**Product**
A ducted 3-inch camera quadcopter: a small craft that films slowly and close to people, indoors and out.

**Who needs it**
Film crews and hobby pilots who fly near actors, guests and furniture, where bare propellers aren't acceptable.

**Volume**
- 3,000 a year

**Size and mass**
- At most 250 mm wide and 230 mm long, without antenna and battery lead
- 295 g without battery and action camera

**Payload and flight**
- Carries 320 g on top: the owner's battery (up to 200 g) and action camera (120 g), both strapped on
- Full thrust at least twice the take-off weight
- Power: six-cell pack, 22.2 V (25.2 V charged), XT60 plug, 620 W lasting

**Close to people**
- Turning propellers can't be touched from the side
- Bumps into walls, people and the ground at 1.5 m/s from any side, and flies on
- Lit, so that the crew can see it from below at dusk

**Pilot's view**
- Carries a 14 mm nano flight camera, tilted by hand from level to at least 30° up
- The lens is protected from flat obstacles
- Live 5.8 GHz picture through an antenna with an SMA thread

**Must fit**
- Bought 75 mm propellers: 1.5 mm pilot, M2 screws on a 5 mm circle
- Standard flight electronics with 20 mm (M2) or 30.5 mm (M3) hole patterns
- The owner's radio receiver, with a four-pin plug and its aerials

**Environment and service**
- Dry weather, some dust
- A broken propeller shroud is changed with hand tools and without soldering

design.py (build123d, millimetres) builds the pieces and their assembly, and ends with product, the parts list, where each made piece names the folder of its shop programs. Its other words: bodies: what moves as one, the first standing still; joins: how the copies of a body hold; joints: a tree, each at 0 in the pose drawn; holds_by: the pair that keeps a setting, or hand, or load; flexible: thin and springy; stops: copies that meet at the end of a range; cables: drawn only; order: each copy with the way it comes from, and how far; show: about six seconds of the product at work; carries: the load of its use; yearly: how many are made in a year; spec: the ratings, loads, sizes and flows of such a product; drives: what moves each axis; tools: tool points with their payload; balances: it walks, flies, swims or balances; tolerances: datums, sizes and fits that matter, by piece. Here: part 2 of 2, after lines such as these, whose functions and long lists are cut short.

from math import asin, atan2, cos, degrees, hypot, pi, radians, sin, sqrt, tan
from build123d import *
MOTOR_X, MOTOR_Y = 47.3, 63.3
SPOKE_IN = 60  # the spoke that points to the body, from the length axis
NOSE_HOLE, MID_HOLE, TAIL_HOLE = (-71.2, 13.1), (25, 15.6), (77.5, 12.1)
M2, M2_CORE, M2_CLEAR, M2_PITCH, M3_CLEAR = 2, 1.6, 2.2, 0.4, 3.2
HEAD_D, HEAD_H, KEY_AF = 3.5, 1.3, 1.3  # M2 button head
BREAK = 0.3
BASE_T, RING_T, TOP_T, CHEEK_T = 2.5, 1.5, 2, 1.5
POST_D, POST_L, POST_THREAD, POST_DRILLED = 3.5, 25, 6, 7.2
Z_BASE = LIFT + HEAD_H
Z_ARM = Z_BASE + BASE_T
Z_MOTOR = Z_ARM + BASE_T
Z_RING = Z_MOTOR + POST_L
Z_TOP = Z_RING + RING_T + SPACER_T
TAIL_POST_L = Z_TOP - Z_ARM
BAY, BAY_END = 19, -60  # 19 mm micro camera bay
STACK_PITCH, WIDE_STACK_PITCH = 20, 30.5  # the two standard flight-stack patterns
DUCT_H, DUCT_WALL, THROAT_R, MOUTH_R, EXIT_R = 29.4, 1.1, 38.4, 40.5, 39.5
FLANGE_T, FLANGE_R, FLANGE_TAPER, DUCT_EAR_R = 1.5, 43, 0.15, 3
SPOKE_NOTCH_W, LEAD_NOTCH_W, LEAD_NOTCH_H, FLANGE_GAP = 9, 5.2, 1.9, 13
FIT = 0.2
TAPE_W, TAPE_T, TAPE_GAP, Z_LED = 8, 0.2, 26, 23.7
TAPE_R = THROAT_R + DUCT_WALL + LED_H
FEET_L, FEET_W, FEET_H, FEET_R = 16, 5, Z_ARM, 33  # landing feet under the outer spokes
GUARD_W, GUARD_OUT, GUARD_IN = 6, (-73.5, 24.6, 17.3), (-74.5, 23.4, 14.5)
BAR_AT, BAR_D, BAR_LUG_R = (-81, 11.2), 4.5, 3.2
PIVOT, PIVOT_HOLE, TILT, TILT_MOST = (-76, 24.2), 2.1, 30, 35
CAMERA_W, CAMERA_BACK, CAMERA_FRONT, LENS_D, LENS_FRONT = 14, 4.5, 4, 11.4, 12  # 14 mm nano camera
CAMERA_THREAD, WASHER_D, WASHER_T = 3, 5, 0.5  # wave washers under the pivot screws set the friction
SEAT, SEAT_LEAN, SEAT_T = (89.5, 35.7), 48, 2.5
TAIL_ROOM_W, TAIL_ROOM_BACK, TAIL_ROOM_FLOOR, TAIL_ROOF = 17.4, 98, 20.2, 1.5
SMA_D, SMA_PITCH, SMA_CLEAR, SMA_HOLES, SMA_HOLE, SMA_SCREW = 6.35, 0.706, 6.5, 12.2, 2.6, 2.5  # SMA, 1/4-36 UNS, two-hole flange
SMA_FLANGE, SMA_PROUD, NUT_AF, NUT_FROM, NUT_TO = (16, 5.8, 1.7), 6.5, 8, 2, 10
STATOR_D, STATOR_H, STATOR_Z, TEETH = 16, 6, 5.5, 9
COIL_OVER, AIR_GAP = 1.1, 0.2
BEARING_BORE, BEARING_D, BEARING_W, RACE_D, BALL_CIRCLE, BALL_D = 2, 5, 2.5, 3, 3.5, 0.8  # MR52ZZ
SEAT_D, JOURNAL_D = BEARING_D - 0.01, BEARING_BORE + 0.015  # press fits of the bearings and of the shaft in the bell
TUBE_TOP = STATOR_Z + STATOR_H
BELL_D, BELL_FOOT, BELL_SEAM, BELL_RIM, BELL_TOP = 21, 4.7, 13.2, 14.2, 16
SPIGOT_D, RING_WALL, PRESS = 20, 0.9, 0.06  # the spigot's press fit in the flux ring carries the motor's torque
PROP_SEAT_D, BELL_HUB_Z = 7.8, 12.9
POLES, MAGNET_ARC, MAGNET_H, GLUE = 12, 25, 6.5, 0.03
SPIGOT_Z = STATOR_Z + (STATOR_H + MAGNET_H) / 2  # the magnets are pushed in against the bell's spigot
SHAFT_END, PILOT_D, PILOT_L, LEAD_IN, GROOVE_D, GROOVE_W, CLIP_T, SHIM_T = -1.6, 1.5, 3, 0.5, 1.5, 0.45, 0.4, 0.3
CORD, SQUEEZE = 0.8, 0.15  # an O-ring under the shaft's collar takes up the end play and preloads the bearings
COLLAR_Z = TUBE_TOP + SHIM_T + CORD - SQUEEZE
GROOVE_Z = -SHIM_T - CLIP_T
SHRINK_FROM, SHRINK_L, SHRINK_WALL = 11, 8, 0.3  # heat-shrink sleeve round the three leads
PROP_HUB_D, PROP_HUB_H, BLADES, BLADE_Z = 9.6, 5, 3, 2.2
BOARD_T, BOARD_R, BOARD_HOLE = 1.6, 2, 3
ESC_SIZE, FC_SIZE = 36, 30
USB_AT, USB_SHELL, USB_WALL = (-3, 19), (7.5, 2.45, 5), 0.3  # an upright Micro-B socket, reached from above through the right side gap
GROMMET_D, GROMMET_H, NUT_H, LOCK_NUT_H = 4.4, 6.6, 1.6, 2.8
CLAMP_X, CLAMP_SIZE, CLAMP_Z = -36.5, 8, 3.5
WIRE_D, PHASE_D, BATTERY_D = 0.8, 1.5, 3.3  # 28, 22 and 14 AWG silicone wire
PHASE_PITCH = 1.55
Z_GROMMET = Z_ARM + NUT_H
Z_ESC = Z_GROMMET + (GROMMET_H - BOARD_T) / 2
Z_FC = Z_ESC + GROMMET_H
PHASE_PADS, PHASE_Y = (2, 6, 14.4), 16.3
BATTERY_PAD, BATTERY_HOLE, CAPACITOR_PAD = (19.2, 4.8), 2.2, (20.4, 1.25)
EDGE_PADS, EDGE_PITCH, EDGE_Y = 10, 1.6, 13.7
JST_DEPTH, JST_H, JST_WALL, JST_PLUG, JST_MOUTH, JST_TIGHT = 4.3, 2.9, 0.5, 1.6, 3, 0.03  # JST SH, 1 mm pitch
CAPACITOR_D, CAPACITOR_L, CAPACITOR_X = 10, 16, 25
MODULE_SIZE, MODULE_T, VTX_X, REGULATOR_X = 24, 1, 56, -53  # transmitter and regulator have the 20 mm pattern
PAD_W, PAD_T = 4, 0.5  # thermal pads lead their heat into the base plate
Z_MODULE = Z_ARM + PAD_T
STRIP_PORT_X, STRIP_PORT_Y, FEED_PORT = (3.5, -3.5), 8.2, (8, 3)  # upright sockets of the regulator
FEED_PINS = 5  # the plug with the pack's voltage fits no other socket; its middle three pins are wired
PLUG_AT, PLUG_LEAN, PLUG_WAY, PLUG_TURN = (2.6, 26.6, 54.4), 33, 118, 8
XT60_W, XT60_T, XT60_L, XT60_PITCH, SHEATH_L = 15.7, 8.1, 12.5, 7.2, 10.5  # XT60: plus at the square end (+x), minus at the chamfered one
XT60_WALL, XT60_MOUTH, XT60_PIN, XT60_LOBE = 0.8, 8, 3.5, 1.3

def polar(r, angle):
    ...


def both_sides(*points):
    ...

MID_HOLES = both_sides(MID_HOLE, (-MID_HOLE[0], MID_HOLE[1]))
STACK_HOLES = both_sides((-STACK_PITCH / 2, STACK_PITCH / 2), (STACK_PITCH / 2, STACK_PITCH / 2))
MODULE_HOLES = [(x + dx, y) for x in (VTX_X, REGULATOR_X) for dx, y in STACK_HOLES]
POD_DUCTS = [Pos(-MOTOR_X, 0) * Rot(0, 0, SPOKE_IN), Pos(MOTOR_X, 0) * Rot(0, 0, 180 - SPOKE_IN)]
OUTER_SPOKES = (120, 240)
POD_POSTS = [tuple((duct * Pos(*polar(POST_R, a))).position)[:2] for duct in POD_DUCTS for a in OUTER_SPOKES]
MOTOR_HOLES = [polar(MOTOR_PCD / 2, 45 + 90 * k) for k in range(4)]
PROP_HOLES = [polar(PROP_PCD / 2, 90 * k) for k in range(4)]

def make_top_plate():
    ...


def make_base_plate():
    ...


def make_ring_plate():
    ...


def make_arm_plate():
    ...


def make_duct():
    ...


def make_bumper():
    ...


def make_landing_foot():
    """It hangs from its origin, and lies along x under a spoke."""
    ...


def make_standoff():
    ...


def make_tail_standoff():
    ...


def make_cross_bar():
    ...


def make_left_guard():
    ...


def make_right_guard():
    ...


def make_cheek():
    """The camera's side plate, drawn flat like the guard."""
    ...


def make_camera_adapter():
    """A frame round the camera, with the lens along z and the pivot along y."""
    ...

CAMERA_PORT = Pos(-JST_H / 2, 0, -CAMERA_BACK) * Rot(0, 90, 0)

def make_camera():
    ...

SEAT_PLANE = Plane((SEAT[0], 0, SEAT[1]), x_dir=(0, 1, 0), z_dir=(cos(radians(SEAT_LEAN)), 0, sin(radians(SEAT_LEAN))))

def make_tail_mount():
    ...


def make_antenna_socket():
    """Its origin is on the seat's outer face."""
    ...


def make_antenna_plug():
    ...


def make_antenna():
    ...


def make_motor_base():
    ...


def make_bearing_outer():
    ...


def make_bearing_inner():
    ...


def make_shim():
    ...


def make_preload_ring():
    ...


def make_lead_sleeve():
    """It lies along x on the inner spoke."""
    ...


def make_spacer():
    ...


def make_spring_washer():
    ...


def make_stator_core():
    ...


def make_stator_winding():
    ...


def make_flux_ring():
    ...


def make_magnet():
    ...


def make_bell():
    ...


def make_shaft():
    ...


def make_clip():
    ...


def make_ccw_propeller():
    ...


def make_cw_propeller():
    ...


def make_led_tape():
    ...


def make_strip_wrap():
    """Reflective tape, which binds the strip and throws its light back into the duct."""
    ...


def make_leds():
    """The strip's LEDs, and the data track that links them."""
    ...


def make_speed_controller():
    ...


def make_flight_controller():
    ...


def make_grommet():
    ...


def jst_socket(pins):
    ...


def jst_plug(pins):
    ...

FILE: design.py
def make_usb_socket():
    width, thickness, height = USB_SHELL
    with BuildPart() as socket:
        with BuildSketch() as shell:
            Rectangle(width, thickness)
            chamfer(shell.vertices().group_by(Axis.Y)[-1], 0.9)
        extrude(amount=height)
        offset(amount=-USB_WALL, openings=socket.faces().sort_by(Axis.Z)[-1], kind=Kind.INTERSECTION)
        with Locations((0, -USB_WALL, 0)):  # tongue
            Box(5, 0.6, height - 1, align=(Align.CENTER, Align.CENTER, Align.MIN))
    return socket.part


def make_capacitor():
    with BuildPart() as can:
        Cylinder(CAPACITOR_D / 2, CAPACITOR_L, align=(Align.CENTER, Align.CENTER, Align.MIN))
        fillet(can.edges().filter_by(GeomType.CIRCLE), 0.6)
        with Locations((0, 0, 2.2)):
            Torus(CAPACITOR_D / 2 + 0.3, 0.7, mode=Mode.SUBTRACT)
    return can.part


def module_outline():
    with BuildSketch() as outline:
        RectangleRounded(MODULE_SIZE, MODULE_SIZE, BOARD_R)
        with Locations(*STACK_HOLES):
            Circle(M2_CLEAR / 2, mode=Mode.SUBTRACT)
    return outline.sketch


def make_transmitter():
    with BuildPart() as unit:
        extrude(module_outline(), amount=MODULE_T)
        with Locations((-1, 0, MODULE_T)):  # radio shield
            Box(13, 15, 1.6, align=(Align.CENTER, Align.CENTER, Align.MIN))
        with Locations((MODULE_SIZE / 2 - 3, 0, MODULE_T)):  # U.FL socket
            Cylinder(1.3, 1.6, align=(Align.CENTER, Align.CENTER, Align.MIN))
    return unit.part


def upright_port(x, y, angle):
    return Pos(x, y, MODULE_T + JST_DEPTH) * Rot(0, 0, angle) * Rot(0, -90, 0)


QUARTERS = [(-1, -1), (1, -1), (1, 1), (-1, 1)]
REGULATOR_PORTS = [upright_port(STRIP_PORT_X[sx > 0], sy * STRIP_PORT_Y, -90 * sy) for sx, sy in QUARTERS]
REGULATOR_INLET = upright_port(*FEED_PORT, -90)


def make_regulator():
    with BuildPart() as unit:
        extrude(module_outline(), amount=MODULE_T)
        with Locations((-4, -4.6, MODULE_T)):  # coil
            Box(5, 5, 3, align=(Align.CENTER, Align.CENTER, Align.MIN))
        with Locations((2, -4.6, MODULE_T), (2, 4.6, MODULE_T), (-4, 4.6, MODULE_T)):
            Box(3, 2.5, 1.2, align=(Align.CENTER, Align.CENTER, Align.MIN))
        with Locations(*REGULATOR_PORTS):
            add(jst_socket(3))
        with Locations(REGULATOR_INLET):
            add(jst_socket(FEED_PINS))
    return unit.part


def make_mounting_pad():
    with BuildPart() as pad:
        with BuildSketch():
            RectangleRounded(MODULE_SIZE, PAD_W, 1)
            with GridLocations(STACK_PITCH, 0, 2, 1):
                Circle(M2_CLEAR / 2, mode=Mode.SUBTRACT)
        extrude(amount=PAD_T)
    return pad.part


def xt60_section(inset=0):
    with BuildSketch() as section:
        Rectangle(XT60_W - 2 * inset, XT60_T - 2 * inset)
        chamfer(section.vertices().group_by(Axis.X)[0], 2.4 - inset / 2)
        fillet(section.vertices(), 0.6)
    return section.sketch


def xt60_lobes():
    """The plug reaches into its sheath with a lobe under each pin."""
    with BuildPart() as lobes:
        with BuildSketch(Plane.XZ):
            with Locations(*((side * XT60_PITCH / 2, SHEATH_L) for side in (-1, 1))):
                Ellipse(XT60_PITCH / 2 - BREAK, XT60_LOBE)
        extrude(amount=XT60_T, both=True)
    return lobes.part


def make_battery_plug():
    floor = Plane.XY.offset(SHEATH_L + XT60_L - XT60_MOUTH)
    with BuildPart() as plug:
        extrude(xt60_section(), amount=SHEATH_L + XT60_L)
        add(xt60_lobes(), mode=Mode.INTERSECT)
        with BuildSketch(Plane.XY.offset(SHEATH_L)):
            add(xt60_section())
        extrude(amount=XT60_L)
        with BuildSketch(Plane.XY.offset(SHEATH_L)):  # a collar round each end
            add(xt60_section(-2 * BREAK))
            Rectangle(XT60_W - 5, 2 * XT60_T, mode=Mode.SUBTRACT)
        extrude(amount=1)
        with BuildSketch(floor):
            add(xt60_section(XT60_WALL))
            with GridLocations(0, XT60_T - 2 * XT60_WALL, 1, 2):  # key ribs
                Rectangle(1.6, 1.6, mode=Mode.SUBTRACT)
        extrude(amount=XT60_MOUTH, mode=Mode.SUBTRACT)
        with BuildSketch(floor):  # pins, slit crosswise
            with GridLocations(XT60_PITCH, 0, 2, 1):
                Circle(XT60_PIN / 2)
                for angle in (0, 90):
                    Rectangle(XT60_PIN + 1, 0.4, rotation=angle, mode=Mode.SUBTRACT)
        extrude(amount=XT60_MOUTH - 1)
        with Locations(*((1, side * XT60_T / 2, SHEATH_L + 3) for side in (-1, 1))):
            Box(10, 2 * BREAK, 2.6, mode=Mode.SUBTRACT)
    return plug.part


def make_plug_sheath():
    with BuildPart() as sheath:
        for z, inset in ((0, 0.7), (SHEATH_L / 2, 0.1), (SHEATH_L, 0)):
            with BuildSketch(Plane.XY.offset(z)):
                add(xt60_section(inset))
        loft(ruled=True)
        add(xt60_lobes(), mode=Mode.SUBTRACT)
        with Locations(*(Location((1, side * (XT60_T / 2 - 0.6 + k * FIT), 1.6 + k * 2), (0, 90, 0)) for side in (-1, 1) for k in range(3))):  # grip ribs
            Cylinder(0.6, 9)
    return sheath.part


def screw(d, length, head_d, head_h, key, button=True):
    """Its origin is under the head, and the shank points to -z."""
    with BuildPart() as part:
        with BuildSketch(Plane.XZ):
            with BuildLine():
                Polyline((0, head_h), (0, -length), (d / 2 - FIT, -length), (d / 2, FIT - length), (d / 2, 0), (head_d / 2, 0), (head_d / 2, FIT if button else head_h - FIT))
                crown = key * 0.65 if button else head_d / 2 - FIT
                RadiusArc((head_d / 2, FIT if button else head_h - FIT), (crown, head_h), -head_d / 2 if button else -FIT)
                Line((crown, head_h), (0, head_h))
            make_face()
        revolve(axis=Axis.Z)
        with BuildSketch(Plane.XY.offset(head_h)):
            RegularPolygon(key / 2, 6, major_radius=False)
        extrude(amount=-0.6 * head_h, mode=Mode.SUBTRACT)
    return part.part


def hex_nut(d, flats, height, collar=0):
    with BuildPart() as nut:
        with BuildSketch():
            RegularPolygon(flats / 2, 6, major_radius=False)
        extrude(amount=height - collar)
        Cylinder(flats / 2 - FIT / 2, height, align=(Align.CENTER, Align.CENTER, Align.MIN))
        Hole(d / 2)
    return nut.part


def make_cable_clamp():
    """A stick-on saddle whose finger holds the camera's leads."""
    with BuildPart() as clamp:
        Box(CLAMP_SIZE, CLAMP_SIZE, 1, align=(Align.CENTER, Align.CENTER, Align.MIN))
        with BuildSketch(Plane.YZ):
            Rectangle(6, CLAMP_Z + 1.4, align=(Align.CENTER, Align.MIN))
            with Locations((1, CLAMP_Z)):
                Rectangle(5, WIRE_D, mode=Mode.SUBTRACT)
        extrude(amount=2, both=True)
    return clamp.part


# Places. The rotors are numbered front left, rear left, rear right, front right.
FLIP = Rot(180, 0, 0)
PODS = [Pos(0, -MOTOR_Y), Pos(0, MOTOR_Y) * Rot(0, 0, 180)]
DUCTS = [pod * duct for pod in PODS for duct in POD_DUCTS]
MOTORS = [Pos(0, 0, Z_MOTOR) * duct for duct in DUCTS]
OUTER_POSTS = [pod * Pos(*at) for pod in PODS for at in POD_POSTS]
ROTORS = ("front left", "rear left", "rear right", "front right")
HANDS = (-1, 1, -1, 1)
UPRIGHT = Rot(90, 0, 0)
CAMERA = Pos(PIVOT[0], 0, PIVOT[1]) * Rot(0, TILT - 90, 0)
PIVOTS = [Location((PIVOT[0], side * (BAY / 2 + CHEEK_T), PIVOT[1]), (-side * 90, 0, 0)) for side in (-1, 1)]
SEAT_PLACE = SEAT_PLANE.location
PLUG = Pos(*PLUG_AT) * Rot(0, 0, PLUG_WAY) * Rot(0, PLUG_LEAN, 0) * Rot(0, 0, PLUG_TURN - PLUG_WAY)
ESC_SOCKET = Pos(-ESC_SIZE / 2, 0, Z_ESC + BOARD_T) * Rot(0, 0, 180)
FC_SOCKET = Pos(-FC_SIZE / 2, 0, Z_FC + BOARD_T) * Rot(0, 0, 180)
VIDEO_SOCKET = Pos(FC_SIZE / 2, 0, Z_FC + BOARD_T)
RECEIVER_PLUG = Pos(-1, -4, Z_FC + 11) * Rot(0, 0, -70)
REGULATOR = Pos(REGULATOR_X, 0, Z_MODULE)
LIGHT_PLUGS = [REGULATOR * port for port in REGULATOR_PORTS]
FEED_PLUG = REGULATOR * REGULATOR_INLET
CAMERA_PLUG = CAMERA * CAMERA_PORT
CAPACITOR = Pos(CAPACITOR_X, 0, Z_ARM + CAPACITOR_D / 2) * Rot(0, 90, 0)

if __name__ == "__main__":
    button = {length: screw(M2, length, HEAD_D, HEAD_H, KEY_AF) for length in (4, 5, 6, 7, 8, 22)}
    cap_screw, flange_screw = screw(M2, 10, 3.8, 2, 1.5, button=False), screw(SMA_SCREW, 8, 4.7, 1.4, 1.5)
    arm_plate, ring_plate, bumper, duct, cheek = make_arm_plate(), make_ring_plate(), make_bumper(), make_duct(), make_cheek()
    post, tail_post, spacer, nut, grommet = make_standoff(), make_tail_standoff(), make_spacer(), hex_nut(M2, 4, NUT_H), make_grommet()
    lock_nut, flange_nut = hex_nut(M2, 4, LOCK_NUT_H, collar=0.9), hex_nut(SMA_SCREW, 5, 2)
    motor_base, core, winding, outer, inner = make_motor_base(), make_stator_core(), make_stator_winding(), make_bearing_outer(), make_bearing_inner()
    bell, flux_ring, magnet, shaft, shim, clip = make_bell(), make_flux_ring(), make_magnet(), make_shaft(), make_shim(), make_clip()
    cw, ccw, tape, leds, pad = make_cw_propeller(), make_ccw_propeller(), make_led_tape(), make_leds(), make_mounting_pad()
    socket_8, plug_8, plug_3, wrap, washer = jst_socket(8), jst_plug(8), jst_plug(3), make_strip_wrap(), make_spring_washer()
    o_ring, sleeve, landing_foot = make_preload_ring(), make_lead_sleeve(), make_landing_foot()
    assembly = Compound(children=[
        Pos(0, 0, Z_BASE) * make_base_plate(),  # Base plate-1
        *[Pos(0, 0, Z_ARM) * pod * arm_plate for pod in PODS],  # Arm plate
        *[Pos(0, 0, Z_RING) * pod * ring_plate for pod in PODS],  # Ring plate
        Pos(0, 0, Z_TOP) * make_top_plate(),  # Top plate-1
        *[Pos(0, 0, Z_MOTOR) * at * post for at in OUTER_POSTS],  # Standoff
        *[Pos(*at, Z_MOTOR) * post for at in MID_HOLES],  # Standoff
        *[Pos(*at, Z_ARM) * tail_post for at in both_sides(TAIL_HOLE)],  # Tail standoff
        *[Pos(*at, Z_RING + RING_T) * spacer for at in MID_HOLES],  # Spacer
        *[Pos(0, 0, Z_ARM) * at * duct for at in DUCTS],  # Duct
        *[Pos(0, 0, Z_LED) * at * tape for at in DUCTS],  # LED tape
        *[Pos(0, 0, Z_LED) * at * leds for at in DUCTS],  # LED row
        *[Pos(0, 0, Z_MOTOR + POST_L / 2) * at * wrap for at in DUCTS],  # Strip wrap
        *[Pos(0, 0, Z_MOTOR + FLANGE_T) * pod * bumper for pod in PODS],  # Bumper
        *[Pos(0, 0, Z_ARM) * at * Rot(0, 0, a) * Pos(FEET_R, 0) * landing_foot for at in DUCTS for a in OUTER_SPOKES],  # Landing foot
        Pos(0, -BAY / 2, 0) * UPRIGHT * make_left_guard(),  # Left guard-1
        Pos(0, BAY / 2, 0) * UPRIGHT * make_right_guard(),  # Right guard-1
        *[Pos(0, y, 0) * UPRIGHT * cheek for y in (-BAY / 2, BAY / 2 + CHEEK_T)],  # Cheek
        Pos(BAR_AT[0], BAY / 2, BAR_AT[1]) * UPRIGHT * make_cross_bar(),  # Cross bar-1
        CAMERA * make_camera(),  # Camera-1
        CAMERA * make_camera_adapter(),  # Camera adapter-1
        make_tail_mount(),  # Tail mount-1
        SEAT_PLACE * make_antenna_socket(),  # Antenna socket-1
        SEAT_PLACE * make_antenna_plug(),  # Antenna plug-1
        SEAT_PLACE * make_antenna(),  # Antenna-1
        *[at * motor_base for at in MOTORS],  # Motor base
        *[at * core for at in MOTORS],  # Stator core
        *[at * winding for at in MOTORS],  # Stator winding
        *[at * Pos(0, 0, z) * outer for at in MOTORS for z in (0, TUBE_TOP - BEARING_W)],  # Bearing outer ring
        *[at * Pos(0, 0, z) * inner for at in MOTORS for z in (0, TUBE_TOP - BEARING_W)],  # Bearing inner ring
        *[at * bell for at in MOTORS],  # Bell
        *[at * flux_ring for at in MOTORS],  # Flux ring
        *[at * Rot(0, 0, 360 / POLES * k) * magnet for at in MOTORS for k in range(POLES)],  # Magnet
        *[at * shaft for at in MOTORS],  # Motor shaft
        *[at * Pos(0, 0, z) * shim for at in MOTORS for z in (-SHIM_T, TUBE_TOP)],  # Shim
        *[at * Pos(0, 0, COLLAR_Z - (CORD - SQUEEZE) / 2) * o_ring for at in MOTORS],  # Preload ring
        *[at * Pos(0, 0, GROOVE_Z) * clip for at in MOTORS],  # Shaft clip
        *[at * sleeve for at in MOTORS],  # Lead sleeve
        *[at * Pos(0, 0, BELL_TOP) * cw for at in MOTORS[::2]],  # CW propeller
        *[at * Pos(0, 0, BELL_TOP) * ccw for at in MOTORS[1::2]],  # CCW propeller
        Pos(0, 0, Z_ESC) * make_speed_controller(),  # Speed controller-1
        Pos(0, 0, Z_FC) * make_flight_controller(),  # Flight controller-1
        *[Pos(*at, Z_GROMMET + level * GROMMET_H) * grommet for level in (0, 1) for at in STACK_HOLES],  # Grommet
        *[Pos(*at, Z_ARM) * nut for at in STACK_HOLES],  # Stack nut
        *[Pos(*at, Z_GROMMET + 2 * GROMMET_H) * lock_nut for at in STACK_HOLES],  # Lock nut
        *[at * socket_8 for at in (ESC_SOCKET, FC_SOCKET)],  # Harness socket
        *[at * plug_8 for at in (ESC_SOCKET, FC_SOCKET)],  # Harness plug
        VIDEO_SOCKET * jst_socket(4),  # Video socket-1
        VIDEO_SOCKET * jst_plug(4),  # Video plug-1
        RECEIVER_PLUG * jst_plug(4),  # Receiver plug-1
        CAPACITOR * make_capacitor(),  # Capacitor-1
        Pos(*USB_AT, Z_FC + BOARD_T) * make_usb_socket(),  # USB socket-1
        *[Pos(*at, Z_ARM) * pad for at in both_sides((VTX_X, STACK_PITCH / 2), (REGULATOR_X, STACK_PITCH / 2))],  # Mounting pad
        Pos(VTX_X, 0, Z_MODULE) * make_transmitter(),  # Video transmitter-1
        REGULATOR * make_regulator(),  # Strip regulator-1
        *[at * plug_3 for at in LIGHT_PLUGS],  # Light plug
        FEED_PLUG * jst_plug(FEED_PINS),  # Feed plug-1
        CAMERA_PLUG * plug_3,  # Camera plug-1
        *[Pos(*at, Z_MODULE + MODULE_T) * button[4] for at in MODULE_HOLES],  # Module screw
        PLUG * make_battery_plug(),  # Battery plug-1
        PLUG * make_plug_sheath(),  # Plug sheath-1
        *[at * Pos(*hole, -BASE_T) * FLIP * button[5] for at in MOTORS for hole in MOTOR_HOLES],  # Motor screw
        *[at * Pos(*hole, BELL_TOP + PROP_HUB_H) * button[8] for at in MOTORS for hole in PROP_HOLES[::2]],  # Propeller screw
        *[Pos(0, 0, Z_RING + RING_T) * at * button[6] for at in OUTER_POSTS],  # Frame screw
        *[Pos(0, 0, Z_ARM) * at * FLIP * button[6] for at in OUTER_POSTS],  # Frame screw
        *[Pos(*at, Z_TOP + TOP_T) * button[5] for at in both_sides(NOSE_HOLE)],  # Guard screw
        *[Pos(*at, Z_TOP + TOP_T) * button[6] for at in both_sides(TAIL_HOLE)],  # Frame screw
        *[Pos(*at, Z_BASE) * FLIP * button[6] for at in both_sides(NOSE_HOLE, TAIL_HOLE)],  # Frame screw
        *[Pos(*at, Z_TOP + TOP_T) * button[8] for at in MID_HOLES],  # Body screw
        *[Pos(*at, Z_BASE) * FLIP * button[8] for at in MID_HOLES],  # Body screw
        *[Pos(*at, Z_BASE) * FLIP * button[22] for at in STACK_HOLES],  # Stack screw
        *[at * washer for at in PIVOTS],  # Spring washer
        *[at * Pos(0, 0, WASHER_T) * button[7] for at in PIVOTS],  # Pivot screw
        *[Location((BAR_AT[0], side * (BAY / 2 + GUARD_W), BAR_AT[1]), (-side * 90, 0, 0)) * cap_screw for side in (-1, 1)],  # Cage screw
        *[SEAT_PLACE * Pos(side * SMA_HOLES / 2, 0) * flange_screw for side in (-1, 1)],  # Socket screw
        *[SEAT_PLACE * Pos(side * SMA_HOLES / 2, 0, -SEAT_T - SMA_FLANGE[2]) * FLIP * Rot(0, 0, 90) * flange_nut for side in (-1, 1)],  # Socket nut
        Pos(CLAMP_X, 0, Z_ARM) * make_cable_clamp(),  # Cable clamp-1
    ])


def copies(name, *numbers):
    return [f"{name}-{n}" for n in numbers]


def span(name, first, last):
    return copies(name, *range(first, last + 1))


def thread(male, start, end, d=M2, pitch=M2_PITCH):
    return {"male": male, "d": d, "pitch": pitch, "from": list(start), "to": list(end)}


def bought_screw(length, locked=True):
    name = f"button head screw M2x{length}" + " with nylon thread lock patch" * locked
    return {"bought": name, "material": "stainless steel 304", "finish": "stainless steel", "threads": [thread(True, (0, 0, 0), (0, 0, -length))]}


def post_threads(length):
    return [thread(False, (0, 0, 0), (0, 0, POST_THREAD)), thread(False, (0, 0, length), (0, 0, length - POST_THREAD))]


def at(place, *point):
    return tuple((place * Pos(*point)).position)


def way(place, *direction):
    return tuple(Vector(at(place, *direction)) - place.position)

def cable(d, colour, points, start=None, end=None, last="frame"):
    """A lead through the points, which leaves and arrives along start and end."""
    points = [Vector(p) for p in points]
    legs = [(b - a).normalized() for a, b in zip(points, points[1:])]
    ways = [Vector(start or legs[0]), *(a + b for a, b in zip(legs, legs[1:])), Vector(end or legs[-1])]
    bodies = ["frame"] * (len(points) - 1) + [last]
    return {"d": d, "finish": f"{colour} rubber", "through": [[body, [round(v, 2) for v in p], [round(v, 3) for v in w.normalized()]] for body, p, w in zip(bodies, points, ways)]}


UP, DOWN, LEFT, RIGHT = [0, 0, 1], [0, 0, -1], [0, -1, 0], [0, 1, 0]
ESC_TOP, FC_TOP = Z_ESC + BOARD_T, Z_FC + BOARD_T
EDGE_X = [(k - (EDGE_PADS - 1) / 2) * EDGE_PITCH for k in range(EDGE_PADS)]


def on_spoke(quarter, r, aside, z):
    """A point over the inner spoke; aside counts toward the waist."""
    (x, y), (dx, dy) = polar(r, SPOKE_IN), polar(aside, SPOKE_IN - 90)
    return quarter[0] * (MOTOR_X - x - dx), quarter[1] * (MOTOR_Y - y - dy), z


def phase_lead(quarter, k):
    """From the winding along the inner spoke, under the foam, and onto the top of its pad."""
    sx, sy = quarter
    aside, flat, sleeved, landed = (1 - k) * PHASE_PITCH, Z_MOTOR + PHASE_D / 2, Z_MOTOR + PHASE_D / 2 + SHRINK_WALL, ESC_TOP + PHASE_D / 2
    run = [on_spoke(quarter, r, aside, z) for r, z in ((6.2, Z_MOTOR + STATOR_Z - COIL_OVER - PHASE_D / 2), (SHRINK_FROM - 0.5, sleeved + 0.1), (SHRINK_FROM + 1, sleeved), (SHRINK_FROM + SHRINK_L, sleeved),
                                                       (24, flat), (THROAT_R - 2, flat), (FLANGE_R + k / 2, flat))]
    pad, lane = PHASE_PADS[k], PHASE_Y + 7.2 - 1.6 * k
    turn = [(sx * (20 + 1.5 * k), sy * lane, flat), (sx * (pad + 8.5 - 1.2 * k), sy * (lane - 0.3 * k), flat + 0.2 * k), (sx * (pad + 2.4), sy * (PHASE_Y + 2.8), landed - 0.3)]
    return cable(PHASE_D, "black", [*run, *turn, (sx * pad, sy * PHASE_Y, landed)], end=(-2 * sx, -3 * sy, 0))


def battery_lead(side, colour):
    x, y = BATTERY_PAD
    middle = [(x - 0.2, y + 1.2, ESC_TOP + 6), (13, 16.5, 34.7)] if side > 0 else [(x, -y - 0.2, ESC_TOP + 6), (15.3, -1, 30.7), (7, 10, 35.2)]
    return cable(BATTERY_D, colour, [(x, side * y, ESC_TOP), *middle, at(PLUG, side * XT60_PITCH / 2, 0, -10), at(PLUG, side * XT60_PITCH / 2, 0, 0)], (0, 0, 1), way(PLUG, 0, 0, 1))


def harness_lead(k):
    y, middle = k - 3.5, JST_H / 2
    r, x, z = GROMMET_H / 2, -ESC_SIZE / 2 - JST_PLUG, FC_TOP + middle - GROMMET_H / 2
    turn = [(x + polar(r, angle)[0], y, z + polar(r, angle)[1]) for angle in range(90, 270, 30)]
    return cable(WIRE_D, "#b0186c", [at(FC_SOCKET, JST_PLUG, -y, middle), *turn, at(ESC_SOCKET, JST_PLUG, -y, middle)], (-1, 0, 0), (1, 0, 0))


def edge_pad(k, side=-1):
    return EDGE_X[k], side * EDGE_Y, FC_TOP


def plug_end(plug, k=1):
    """Where lead k of three enters its plug."""
    return at(plug, JST_PLUG, k - 1, JST_H / 2)


def camera_lead(k, colour):
    y, held = k - 1, Z_ARM + CLAMP_Z
    clamped = [(CLAMP_X + x, y, held) for x in (3.5, 2, -2.5)]
    loop = [(REGULATOR_X + 4, y, held + 0.4), (REGULATOR_X - 8, y, held + 1.6)]  # slack for the tilt
    return cable(WIRE_D, colour, [edge_pad(k), (EDGE_X[k] - 2.5, -EDGE_Y, FC_TOP + 4 + k), (-14, -EDGE_Y + 0.5, FC_TOP + 5 + k), (-23, y - 8, FC_TOP + 2 + k), (-27, y - 3, held + 3), *clamped, *loop, plug_end(CAMERA_PLUG, k)],
                 UP, way(CAMERA, 0, 0, 1), "camera")


def receiver_lead(k, colour):
    return cable(WIRE_D, colour, [edge_pad(6 + k), (EDGE_X[6 + k] - 0.5, -EDGE_Y - 1, FC_TOP + 6), at(RECEIVER_PLUG, JST_PLUG, k - 1.5, JST_H / 2)], (0, -0.3, 1), way(RECEIVER_PLUG, -1, 0, 0))


def video_lead(k, colour):
    y, top = k - 1.5, Z_MODULE + MODULE_T
    return cable(WIRE_D, colour, [at(VIDEO_SOCKET, JST_PLUG, y, JST_H / 2), (CAPACITOR_X, y - 0.5, FC_TOP + 1), (CAPACITOR_X + CAPACITOR_L, 1.5 * y, FC_TOP - 1), (VTX_X - MODULE_SIZE / 2 + 2, 2 * y, top)], (1, 0, 0), (0, 0, -1))


def regulator_lead(k, colour):
    end = plug_end(FEED_PLUG, 2 - k)
    return cable(WIRE_D, colour, [edge_pad(k, 1), (EDGE_X[k] - 2.5, EDGE_Y, FC_TOP + 4 + k), (-14, EDGE_Y - 0.5, FC_TOP + 5 + k), (-24, 7 + k, FC_TOP + 4), (end[0] + 5, end[1] + k, end[2] + 5), end], UP, DOWN)


def strip_lead(quarter, duct, plug):
    """It comes out under the foam, and is laid round the stack to its plug once the pod is on."""
    (sx, sy), end = quarter, plug_end(plug)
    aside, flat, high = (FLANGE_GAP - WIRE_D) / 2 - 1.5, Z_MOTOR + 0.5, ESC_TOP + 3 + (sx > 0)
    down = [at(duct, *polar(TAPE_R - WIRE_D / 2, sx * sy * (0.6 - TAPE_GAP / 2)), Z_LED), on_spoke(quarter, TAPE_R - WIRE_D / 2, aside, Z_LED - 6.5), on_spoke(quarter, FLANGE_R, aside, flat + 0.3), (sx * 16.5, sy * 26, flat)]
    along = [(10, sy * 26, flat + 0.5), (-4, sy * 26.5, high - 1)] if sx > 0 else [(-11, sy * 25.5, flat + 0.5), (-8.5, sy * 23.5, high - 1.5)]
    return cable(WIRE_D, "red", [*down, *along, (-13, sy * 20, high), (-21.5, sy * 13, high), (-34, sy * 10.5, high + 2), (end[0] + 3.5, end[1], end[2] + 4 + (sx > 0)), end], end=DOWN)


def motor_steps(n):
    """A motor is built aside: bearings and stator on the base, then the rotor, held by its clip."""
    lower, upper = 2 * n - 1, 2 * n
    return [
        {"group": f"rotor {n}", "steps": [
            {"put": [f"Flux ring-{n}"]},
            {"put": [f"Bell-{n}"], "from": UP, "travel": 10},
            *({"put": span("Magnet", POLES * (n - 1) + 1, POLES * n)[pole::2], "from": DOWN, "travel": 12} for pole in (0, 1)),
            {"put": [f"Motor shaft-{n}"], "from": DOWN, "travel": 20},
            {"put": [f"Preload ring-{n}"], "from": DOWN, "travel": 16}]},
        {"group": f"motor {n}", "steps": [
            {"put": [f"Motor base-{n}"]},
            {"put": [f"Bearing outer ring-{lower}", f"Bearing inner ring-{lower}"], "from": DOWN, "travel": 8},
            {"put": [f"Bearing outer ring-{upper}", f"Bearing inner ring-{upper}"], "from": UP, "travel": 8},
            {"put": [f"Stator core-{n}", f"Stator winding-{n}"], "from": UP, "travel": 12},
            {"put": [f"Shim-{upper}"], "from": UP, "travel": 5},
            {"put": [f"@rotor {n}"], "from": UP, "travel": 20},
            {"put": [f"Shim-{lower}"], "from": DOWN, "travel": 5},
            {"put": [f"Shaft clip-{n}"], "from": way(MOTORS[n - 1], -1, 0, 0), "travel": 14}]},
        {"put": [f"@motor {n}"], "from": UP, "travel": 30},
        {"put": [f"Lead sleeve-{n}"], "from": UP, "travel": 30},
        {"put": span("Motor screw", 4 * n - 3, 4 * n), "from": DOWN, "travel": 10}]


def pod_steps(n):
    """The strips are wound on the ducts, and these are pressed into the foam."""
    lit = [{"group": f"duct {k}", "steps": [{"put": [f"Duct-{k}"]}, {"put": [f"LED tape-{k}", f"LED row-{k}"], "in_place": "wound"}, {"put": [f"Strip wrap-{k}"], "in_place": "wound"}]}
           for k in (2 * n - 1, 2 * n)]
    return [*lit, {"group": f"pod {n}", "steps": [{"put": [f"Bumper-{n}"]}, *({"put": [f"@duct {k}"], "from": UP, "travel": 35} for k in (2 * n - 1, 2 * n))]},
            {"put": [f"@pod {n}"], "from": UP, "travel": 40}]


ALLOY = {"material": "aluminium 7075-T6", "finish": "#2f3035 anodised aluminium"}
LAMINATE = {"material": "phenolic laminate", "finish": "#2f3035 plastic"}
CARBON = {"material": "carbon fibre laminate", "finish": "#2f3035 plastic"}
MOTOR_NUMBERS = (1, 2, 3, 4)
STATOR = "wound stator 1606, 9 teeth, 2700 rpm/V"
STRIP = "addressable LED strip 5 V 2.7 W, 60 a metre"
KT = 60 / (2 * pi * 2700)  # N m per ampere
VOLTS, CHARGED_VOLTS, RATED_AMPS, PEAK_AMPS, LOADED_RPM = 22.2, 25.2, 7, 15, 42000
LIGHT_WATTS, HARNESS_AMPS = 12.3, 0.9  # four strips of 2.7 W with the regulator's loss; these and the flight controller

product = {
    "name": "Ducted 3-inch camera quadcopter",
    "yearly": 3000,
    "pieces": {
        "Base plate": {"folder": "base_plate", **ALLOY, "threads": [thread(False, (*hole, 0), (*hole, BASE_T)) for hole in MODULE_HOLES]},
        "Arm plate": {"folder": "arm_plate", **CARBON},
        "Ring plate": {"folder": "ring_plate", **CARBON},
        "Top plate": {"folder": "top_plate", **LAMINATE},
        "Cheek": {"folder": "cheek", **LAMINATE},
        "Standoff": {"folder": "standoff", "material": "aluminium 6061-T6", "finish": "#17171a anodised aluminium", "threads": post_threads(POST_L)},
        "Tail standoff": {"folder": "tail_standoff", "material": "aluminium 6061-T6", "finish": "#17171a anodised aluminium", "threads": post_threads(TAIL_POST_L)},
        "Cross bar": {"folder": "cross_bar", "material": "aluminium 6061-T6", "finish": "#17171a anodised aluminium", "threads": post_threads(BAY)},
        "Left guard": {"folder": "left_guard", "material": "aluminium 7075-T6", "finish": "aluminium"},
        "Right guard": {"folder": "right_guard", "material": "aluminium 7075-T6", "finish": "aluminium"},
        "Duct": {"folder": "duct", "material": "PC", "finish": "#f2f5fa clear plastic"},
        "Bumper": {"folder": "bumper", "material": "foam", "finish": "#222124 foam"},
        "Landing foot": {"folder": "landing_foot", "material": "foam", "finish": "#222124 foam"},
        "Tail mount": {"folder": "tail_mount", "material": "TPU", "finish": "#26262b plastic"},
        "Camera adapter": {"folder": "camera_adapter", "material": "PC", "finish": "clear"},
        "Motor base": {"folder": "motor_base", "material": "aluminium 7075-T6", "finish": "dark grey anodised aluminium"},
        "Bell": {"folder": "bell", "material": "aluminium 7075-T6", "finish": "aluminium", "inside": "copper"},
        "Flux ring": {"folder": "flux_ring", "material": "free-cutting steel 11SMnPb30", "finish": "#7d858d paint"},
        "Motor shaft": {"folder": "motor_shaft", "material": "stainless steel 420", "finish": "stainless steel"},
        "Speed controller": {"folder": "speed_controller", "material": "FR4", "finish": "black plastic"},
        "Flight controller": {"folder": "flight_controller", "material": "FR4", "finish": "black plastic"},
        **{f"{hand} propeller": {"bought": f"balanced propeller 75 mm, three blades, {hand}, T-mount with 1.5 bore", "material": "PC", "finish": "clear", "grams": 1.4} for hand in ("CW", "CCW")},
        "Stator core": {"bought": STATOR, "material": "electrical steel M270-35A", "finish": "dark grey paint", "grams": 4},
        "Stator winding": {"bought": STATOR, "material": "copper", "finish": "copper", "grams": 2.6},
        "Magnet": {"bought": "arc magnet N52H, 6.5 x 3.9 x 1.4", "material": "neodymium", "finish": "nickel", "grams": 0.26},
        "Bearing outer ring": {"bought": "ball bearing MR52ZZ, 2 x 5 x 2.5", "material": "bearing steel 100Cr6", "finish": "steel", "grams": 0.14},
        "Bearing inner ring": {"bought": "ball bearing MR52ZZ, 2 x 5 x 2.5", "material": "bearing steel 100Cr6", "finish": "steel", "grams": 0.05},
        "Shim": {"bought": "shim washer 2 x 3 x 0.3", "material": "brass C260", "finish": "brass"},
        "Preload ring": {"bought": "ORING 2x0.8"},
        "Shaft clip": {"bought": "DIN6799 1.5"},
        "Lead sleeve": {"bought": "heat-shrink sleeve 4.8 x 8", "material": "PVC", "finish": "black plastic", "flexible": True},
        "Spacer": {"bought": "spacer washer M2, 5 x 1", "material": "aluminium 6061-T6", "finish": "aluminium"},
        "LED tape": {"bought": STRIP, "material": "polyimide", "finish": "#54484a plastic", "grams": 1, "flexible": True},
        "Strip wrap": {"bought": "reflective adhesive tape 21 x 0.1", "material": "PET", "finish": "#9da4af plastic", "flexible": True},
        "LED row": {"bought": STRIP, "material": "plastic", "finish": "white plastic", "grams": 1.5, "flexible": True},
        "Camera": {"bought": "nano FPV camera 14 x 14, 5 V 0.6 W", "material": "plastic", "finish": "black plastic", "grams": 3,
                   "threads": [thread(False, (0, side * CAMERA_W / 2, 0), (0, side * (CAMERA_W / 2 - CAMERA_THREAD), 0)) for side in (-1, 1)]},
        "Video transmitter": {"bought": "video transmitter 5.8 GHz 400 mW, 5 V 2 W", "material": "FR4", "finish": "black plastic", "grams": 2.2},
        "Strip regulator": {"bought": "LED power board 20 x 20 with one 5-pin and four 3-pin JST SH sockets, 42 V in, 5 V 3 A out", "material": "FR4", "finish": "black plastic", "grams": 2.6},
        "Mounting pad": {"bought": "thermal pad 24 x 4 x 0.5, 3 W/mK, punched", "material": "silicone", "finish": "dark grey rubber"},
        "Capacitor": {"bought": "low-ESR capacitor 470 uF 35 V, 10 x 16", "material": "aluminium", "finish": "black plastic", "grams": 2},
        "Antenna socket": {"bought": "SMA flange socket with U.FL pigtail", "material": "brass C360", "finish": "gold", "grams": 2.5,
                           "threads": [thread(True, (0, 0, SMA_PROUD), (0, 0, 0), SMA_D, SMA_PITCH)]},
        "Antenna plug": {"bought": "antenna 5.8 GHz RHCP with SMA plug", "material": "brass C360", "finish": "gold", "grams": 2.2,
                         "threads": [thread(False, (0, 0, NUT_FROM), (0, 0, SMA_PROUD), SMA_D, SMA_PITCH)]},
        "Antenna": {"bought": "antenna 5.8 GHz RHCP with SMA plug", "material": "plastic", "finish": "black plastic", "grams": 3},
        "Battery plug": {"bought": "XT60H plug, 60 A", "material": "PA6", "finish": "#f7c92e plastic", "grams": 3.4},
        "Plug sheath": {"bought": "XT60H plug, 60 A", "material": "PA6", "finish": "#484b52 plastic", "grams": 0.7},
        "Harness socket": {"bought": "JST SH socket, 8 pins", "material": "PA6", "finish": "#eee6d2 plastic", "grams": 0.15},
        "Harness plug": {"bought": "JST SH plug, 8 pins", "material": "PA6", "finish": "white plastic", "grams": 0.1},
        "Video socket": {"bought": "JST SH socket, 4 pins", "material": "PA6", "finish": "#eee6d2 plastic", "grams": 0.1},
        "Video plug": {"bought": "JST SH plug, 4 pins", "material": "PA6", "finish": "white plastic", "grams": 0.06},
        "Receiver plug": {"bought": "JST SH plug, 4 pins, for the receiver", "material": "PA6", "finish": "white plastic", "grams": 0.06},
        "Light plug": {"bought": "JST SH plug, 3 pins", "material": "PA6", "finish": "white plastic", "grams": 0.05},
        "Feed plug": {"bought": f"JST SH plug, {FEED_PINS} pins", "material": "PA6", "finish": "white plastic", "grams": 0.07},
        "Camera plug": {"bought": "JST SH plug, 3 pins", "material": "PA6", "finish": "white plastic", "grams": 0.05},
        "USB socket": {"bought": "USB Micro-B socket, upright", "material": "stainless steel 304", "finish": "stainless steel", "grams": 0.25},
        "Grommet": {"bought": "flight stack grommet M2", "material": "silicone", "finish": "black rubber"},
        "Stack nut": {"bought": "ISO4032 M2"},
        "Lock nut": {"bought": "nylon-insert lock nut M2", "material": "stainless steel 304", "finish": "stainless steel", "threads": [thread(False, (0, 0, 0), (0, 0, LOCK_NUT_H))]},
        "Cable clamp": {"bought": "stick-on cable clamp 8 x 8", "material": "PA6", "finish": "black plastic"},
        "Motor screw": bought_screw(5),
        "Propeller screw": bought_screw(8),
        "Frame screw": bought_screw(6),
        "Module screw": bought_screw(4),
        "Guard screw": bought_screw(5),
        "Body screw": bought_screw(8),
        "Stack screw": bought_screw(22, locked=False),
        "Pivot screw": bought_screw(7),
        "Spring washer": {"bought": "wave spring washer 2.2 x 5, 20 N at 0.5 of its free 1.0", "material": "spring steel", "finish": "blackened steel"},
        "Cage screw": {"bought": "ISO4762 M2x10", "finish": "blackened steel"},
        "Socket screw": {"bought": "ISO7380 M2.5x8", "finish": "stainless steel"},
        "Socket nut": {"bought": "ISO4032 M2.5"},
    },
    "bodies": {
        "frame": ["Base plate-1"],
        **{f"{name} rotor": [*(f"{piece}-{n}" for piece in ("Bell", "Flux ring", "Motor shaft", "Preload ring", "Shaft clip")), *span("Magnet", POLES * (n - 1) + 1, POLES * n),
                             *(copy for piece in ("Bearing inner ring", "Shim", "Propeller screw") for copy in span(piece, 2 * n - 1, 2 * n)), f"{'CW' if hand < 0 else 'CCW'} propeller-{(n + 1) // 2}"]
           for n, name, hand in zip(MOTOR_NUMBERS, ROTORS, HANDS)},
        "camera": ["Camera-1", "Camera adapter-1", "Camera plug-1", *span("Pivot screw", 1, 2)],
    },
    "joins": [
        # The bell is pressed into its flux ring, and the shaft into the bell, wet with retaining compound.
        *(join for n in MOTOR_NUMBERS for join in (
            [f"Stator core-{n}", f"Motor base-{n}", "glue"], [f"Bell-{n}", f"Flux ring-{n}", "press"], [f"Motor shaft-{n}", f"Bell-{n}", "press"],
            [f"Shaft clip-{n}", f"Motor shaft-{n}", "snap"], [f"LED row-{n}", f"Duct-{n}", "glue"], [f"LED row-{n}", f"LED tape-{n}", "solder"], [f"Strip wrap-{n}", f"LED tape-{n}", "glue"],
            *([ring, f"Motor base-{n}", "press"] for ring in span("Bearing outer ring", 2 * n - 1, 2 * n)),
            *([magnet, f"Flux ring-{n}", "glue"] for magnet in span("Magnet", POLES * (n - 1) + 1, POLES * n)))),
        ["Harness socket-1", "Speed controller-1", "solder"], *([socket, "Flight controller-1", "solder"] for socket in ("Harness socket-2", "Video socket-1", "USB socket-1")),
        ["Harness plug-1", "Harness socket-1", "press"], ["Harness plug-2", "Harness socket-2", "press"], ["Video plug-1", "Video socket-1", "press"],
        ["Camera plug-1", "Camera-1", "press"], *([plug, "Strip regulator-1", "press"] for plug in [*span("Light plug", 1, 4), "Feed plug-1"]),
        ["Capacitor-1", "Base plate-1", "glue"], ["Cable clamp-1", "Base plate-1", "glue"],
        *([foot, f"Arm plate-{n}", "glue"] for n in (1, 2) for foot in span("Landing foot", 4 * n - 3, 4 * n)),
    ],
    "tolerances": {
        "Bell": {"features": [{"at": [(SPIGOT_D + PRESS) / 2, 0, (SPIGOT_Z + BELL_SEAM) / 2], "size": "h7"}, {"at": [0, 0, (BELL_HUB_Z + BELL_TOP) / 2], "size": "H6"}]},
        "Flux ring": {"features": [{"at": [SPIGOT_D / 2, 0, (SPIGOT_Z + BELL_SEAM) / 2], "size": "H7"}]},
        "Motor shaft": {"features": [{"at": [JOURNAL_D / 2, 0, (BELL_HUB_Z + BELL_TOP) / 2], "size": "h5"}]},
    },
    "joints": [
        *({"name": name, "type": "hinge", "on": "frame", "moves": f"{name} rotor", "at": at(motor, 0, 0, STATOR_Z), "axis": UP} for name, motor in zip(ROTORS, MOTORS)),
        {"name": "camera tilt", "type": "hinge", "on": "frame", "moves": "camera", "at": [PIVOT[0], 0, PIVOT[1]], "axis": RIGHT, "range": [-TILT, TILT_MOST - TILT], "holds_by": ["Camera adapter-1", "Cheek-1"]},
    ],
    "stops": [{"joint": "camera tilt", "at": angle, "between": ["Camera adapter-1", "Cheek-1"]} for angle in (-TILT, TILT_MOST - TILT)],
    # The ratings are the torque constant times 7 A and 15 A.
    "drives": [{"joint": name, "by": [f"Stator core-{n}", f"Flux ring-{n}"], "rated": round(KT * RATED_AMPS, 3), "peak": round(KT * PEAK_AMPS, 3), "speed": LOADED_RPM * 6, "brake": False}
               for n, name in zip(MOTOR_NUMBERS, ROTORS)],
    "tools": [{"on": "Top plate-1", "at": [0, 0, Z_TOP + TOP_T], "payload_kg": 0.32}],  # the buyer's battery and action camera, strapped through the slots
    "balances": True,
    "carries": [{"on": ["Top plate-1"], "newtons": 3.2}],
    # Supply: the buyer's six-cell pack, 22.2 V and 25.2 V when charged, 28 A lasting and 60 A in bursts of seconds, by the XT60 and two 14 AWG leads to the speed controller.
    #   A suppressor there holds surges under 34 V; the capacitor bears 35 V, the converters 36 V and the switches 40 V.
    #   It has no switch or main fuse: the buyer's radio disarms the motors, a shunt and a divider watch current and voltage, and pulling the plug cuts all.
    # Motors: three 22 AWG leads each, 15 A peak, from a bridge of the speed controller. They have no brake or encoder; the bridge senses back-EMF.
    # Harness: 22.2 V at 0.9 A behind a 1.5 A fuse, ground, four throttle signals and the current signal, between speed controller and flight controller.
    # 5 V, 1 A from the flight controller: camera (three leads and a plug), video transmitter (four leads; coax on to the antenna) and receiver plug (four leads).
    # 3.3 V, 0.3 A on the flight controller: processor, inertial sensor, text overlay and log memory. 10 V and 3.3 V on the speed controller: gate drivers and processors.
    #   The flight controller's 3.3 V are made from its 5 V or from the USB socket, through a diode each; the socket feeds nothing else.
    # 5 V, 3 A from the strip regulator, whose five-pin feed plug takes 22.2 V, ground and data from the flight controller: a flat three-core lead and a plug for each strip, 2.2 A in all.
    "cables": [
        battery_lead(1, "#e0301e"), battery_lead(-1, "black"),
        *(phase_lead(quarter, k) for quarter in QUARTERS for k in range(3)),
        *(cable(0.6, "grey", [(CAPACITOR_PAD[0], side * CAPACITOR_PAD[1], ESC_TOP), (CAPACITOR_PAD[0] + 2.5, side * 1.8, ESC_TOP + 2.4), (CAPACITOR_X, side * 2.5, ESC_TOP + 2.5)], (0, 0, 1), (1, 0, 0)) for side in (-1, 1)),
        *(harness_lead(k) for k in range(8)),
        *(camera_lead(k, colour) for k, colour in enumerate(("yellow", "red", "black"))),
        *(receiver_lead(k, colour) for k, colour in enumerate(("#1fb592", "yellow", "red", "black"))),
        *(video_lead(k, colour) for k, colour in enumerate(("white", "yellow", "red", "black"))),
        *(regulator_lead(k, colour) for k, colour in enumerate(("white", "red", "black"))),
        *(strip_lead(*run) for run in zip(QUARTERS, DUCTS, LIGHT_PLUGS)),
        cable(1.1, "black", [(VTX_X + MODULE_SIZE / 2 - 3, 0, Z_MODULE + MODULE_T + 1.6), (TAIL_HOLE[0] - 5, 0, TAIL_ROOM_FLOOR + 1.5), at(SEAT_PLACE, 0, 0, -11), at(SEAT_PLACE, 0, 0, -SEAT_T - SMA_FLANGE[2] - 2)], (0.5, 0, 1), way(SEAT_PLACE, 0, 0, 1)),
    ],
    "order": [
        {"put": ["Base plate-1"]},
        {"put": span("Stack screw", 1, 4), "from": DOWN, "travel": 25},
        {"put": span("Stack nut", 1, 4), "from": UP, "travel": 22},
        {"put": span("Arm plate", 1, 2), "from": UP, "travel": 25},
        {"put": span("Standoff", 1, 12) + span("Tail standoff", 1, 2), "from": UP, "travel": 25},
        {"put": span("Body screw", 5, 8) + span("Frame screw", 9, 16) + span("Frame screw", 21, 22), "from": DOWN, "travel": 12},
        *(step for n in MOTOR_NUMBERS for step in motor_steps(n)),
        {"put": span("Landing foot", 1, 8), "from": DOWN, "travel": 15},
        {"group": "speed controller", "steps": [
            {"put": ["Speed controller-1"]},
            {"put": ["Harness socket-1"], "from": UP, "travel": 8},
            {"put": span("Grommet", 1, 4), "from": UP, "travel": 10}]},
        {"put": ["@speed controller"], "from": UP, "travel": 30},
        {"group": "flight controller", "steps": [
            {"put": ["Flight controller-1"]},
            {"put": ["Harness socket-2", "Video socket-1", "USB socket-1"], "from": UP, "travel": 8},
            {"put": span("Grommet", 5, 8), "from": UP, "travel": 10}]},
        {"put": ["@flight controller"], "from": UP, "travel": 25},
        {"put": span("Lock nut", 1, 4), "from": UP, "travel": 10},
        {"put": span("Harness plug", 1, 2), "from": [-1, 0, 0], "travel": 6},
        {"put": ["Video plug-1"], "from": [1, 0, 0], "travel": 6},
        {"put": [*span("Mounting pad", 1, 4), "Capacitor-1", "Cable clamp-1", "Receiver plug-1"], "from": UP, "travel": 35},
        {"put": ["Video transmitter-1", "Strip regulator-1"], "from": UP, "travel": 35},
        {"put": span("Module screw", 1, 8), "from": UP, "travel": 10},
        {"group": "lens", "steps": [{"put": ["Camera-1"]}, {"put": ["Camera adapter-1"], "from": way(CAMERA, 0, 0, 1), "travel": 16}]},
        {"group": "cage", "steps": [
            {"put": ["Cross bar-1"]},
            {"put": ["Cheek-1"], "from": LEFT, "travel": 10}, {"put": ["Left guard-1"], "from": LEFT, "travel": 10}, {"put": ["Cage screw-1"], "from": LEFT, "travel": 14},
            {"put": ["@lens"], "from": RIGHT, "travel": 25}, {"put": ["Spring washer-1"], "from": LEFT, "travel": 8}, {"put": ["Pivot screw-1"], "from": LEFT, "travel": 12},
            {"put": ["Cheek-2"], "from": RIGHT, "travel": 10}, {"put": ["Right guard-1"], "from": RIGHT, "travel": 10},
            {"put": ["Spring washer-2"], "from": RIGHT, "travel": 8}, {"put": ["Cage screw-2", "Pivot screw-2"], "from": RIGHT, "travel": 14}]},
        {"put": ["@cage"], "from": UP, "travel": 40},
        {"put": span("Frame screw", 19, 20), "from": DOWN, "travel": 10},
        {"put": ["Camera plug-1"], "from": way(CAMERA, 0, 0, -1), "travel": 5},
        {"group": "tail", "steps": [
            {"put": ["Tail mount-1"]},
            {"put": ["Antenna socket-1"], "path": [[9.5 * v for v in way(SEAT_PLACE, 0, 0, -1)], [-20, 0, 0]]},
            {"put": span("Socket nut", 1, 2), "path": [[4 * v for v in way(SEAT_PLACE, 0, 0, -1)], [-20, 0, 0]]},
            {"put": span("Socket screw", 1, 2), "from": way(SEAT_PLACE, 0, 0, 1), "travel": 10}]},
        {"put": ["@tail"], "from": UP, "travel": 35},
        *pod_steps(1), *pod_steps(2),
        {"put": [*span("Light plug", 1, 4), "Feed plug-1"], "from": UP, "travel": 25},
        {"put": span("Ring plate", 1, 2), "from": UP, "travel": 15},
        {"put": span("Frame screw", 1, 8) + span("Spacer", 1, 4), "from": UP, "travel": 12},
        {"put": ["Top plate-1"], "from": UP, "travel": 15},
        {"put": span("Body screw", 1, 4) + span("Guard screw", 1, 2) + span("Frame screw", 17, 18), "from": UP, "travel": 12},
        {"put": ["Battery plug-1", "Plug sheath-1"], "from": way(PLUG, 0, 0, 1), "travel": 15},
        {"put": ["Antenna plug-1", "Antenna-1"], "from": way(SEAT_PLACE, 0, 0, 1), "travel": 12},
        {"put": span("CW propeller", 1, 2) + span("CCW propeller", 1, 2), "from": UP, "travel": 20},
        {"put": span("Propeller screw", 1, 8), "from": UP, "travel": 15},
    ],
    "show": [
        {"move": {"camera tilt": -TILT}, "seconds": 0.7},
        {"move": {"camera tilt": TILT_MOST - TILT}, "seconds": 0.7},
        {"light": True, "seconds": 0.5},
        {"move": {name: hand * 360 for name, hand in zip(ROTORS, HANDS)}, "seconds": 1.3},
        {"move": {name: hand * 2880 for name, hand in zip(ROTORS, HANDS)}, "seconds": 3, "steady": True},
    ],
    # Estimated: it hovers at 6.4 N of take-off weight with about 25,000 rpm and 0.015 N m a rotor, and gives 18 N at 42,000 rpm and 0.043 N m.
    "spec": {"grams": 295, "size": [None, 228, None], "volts": VOLTS, "watts": 620},
}
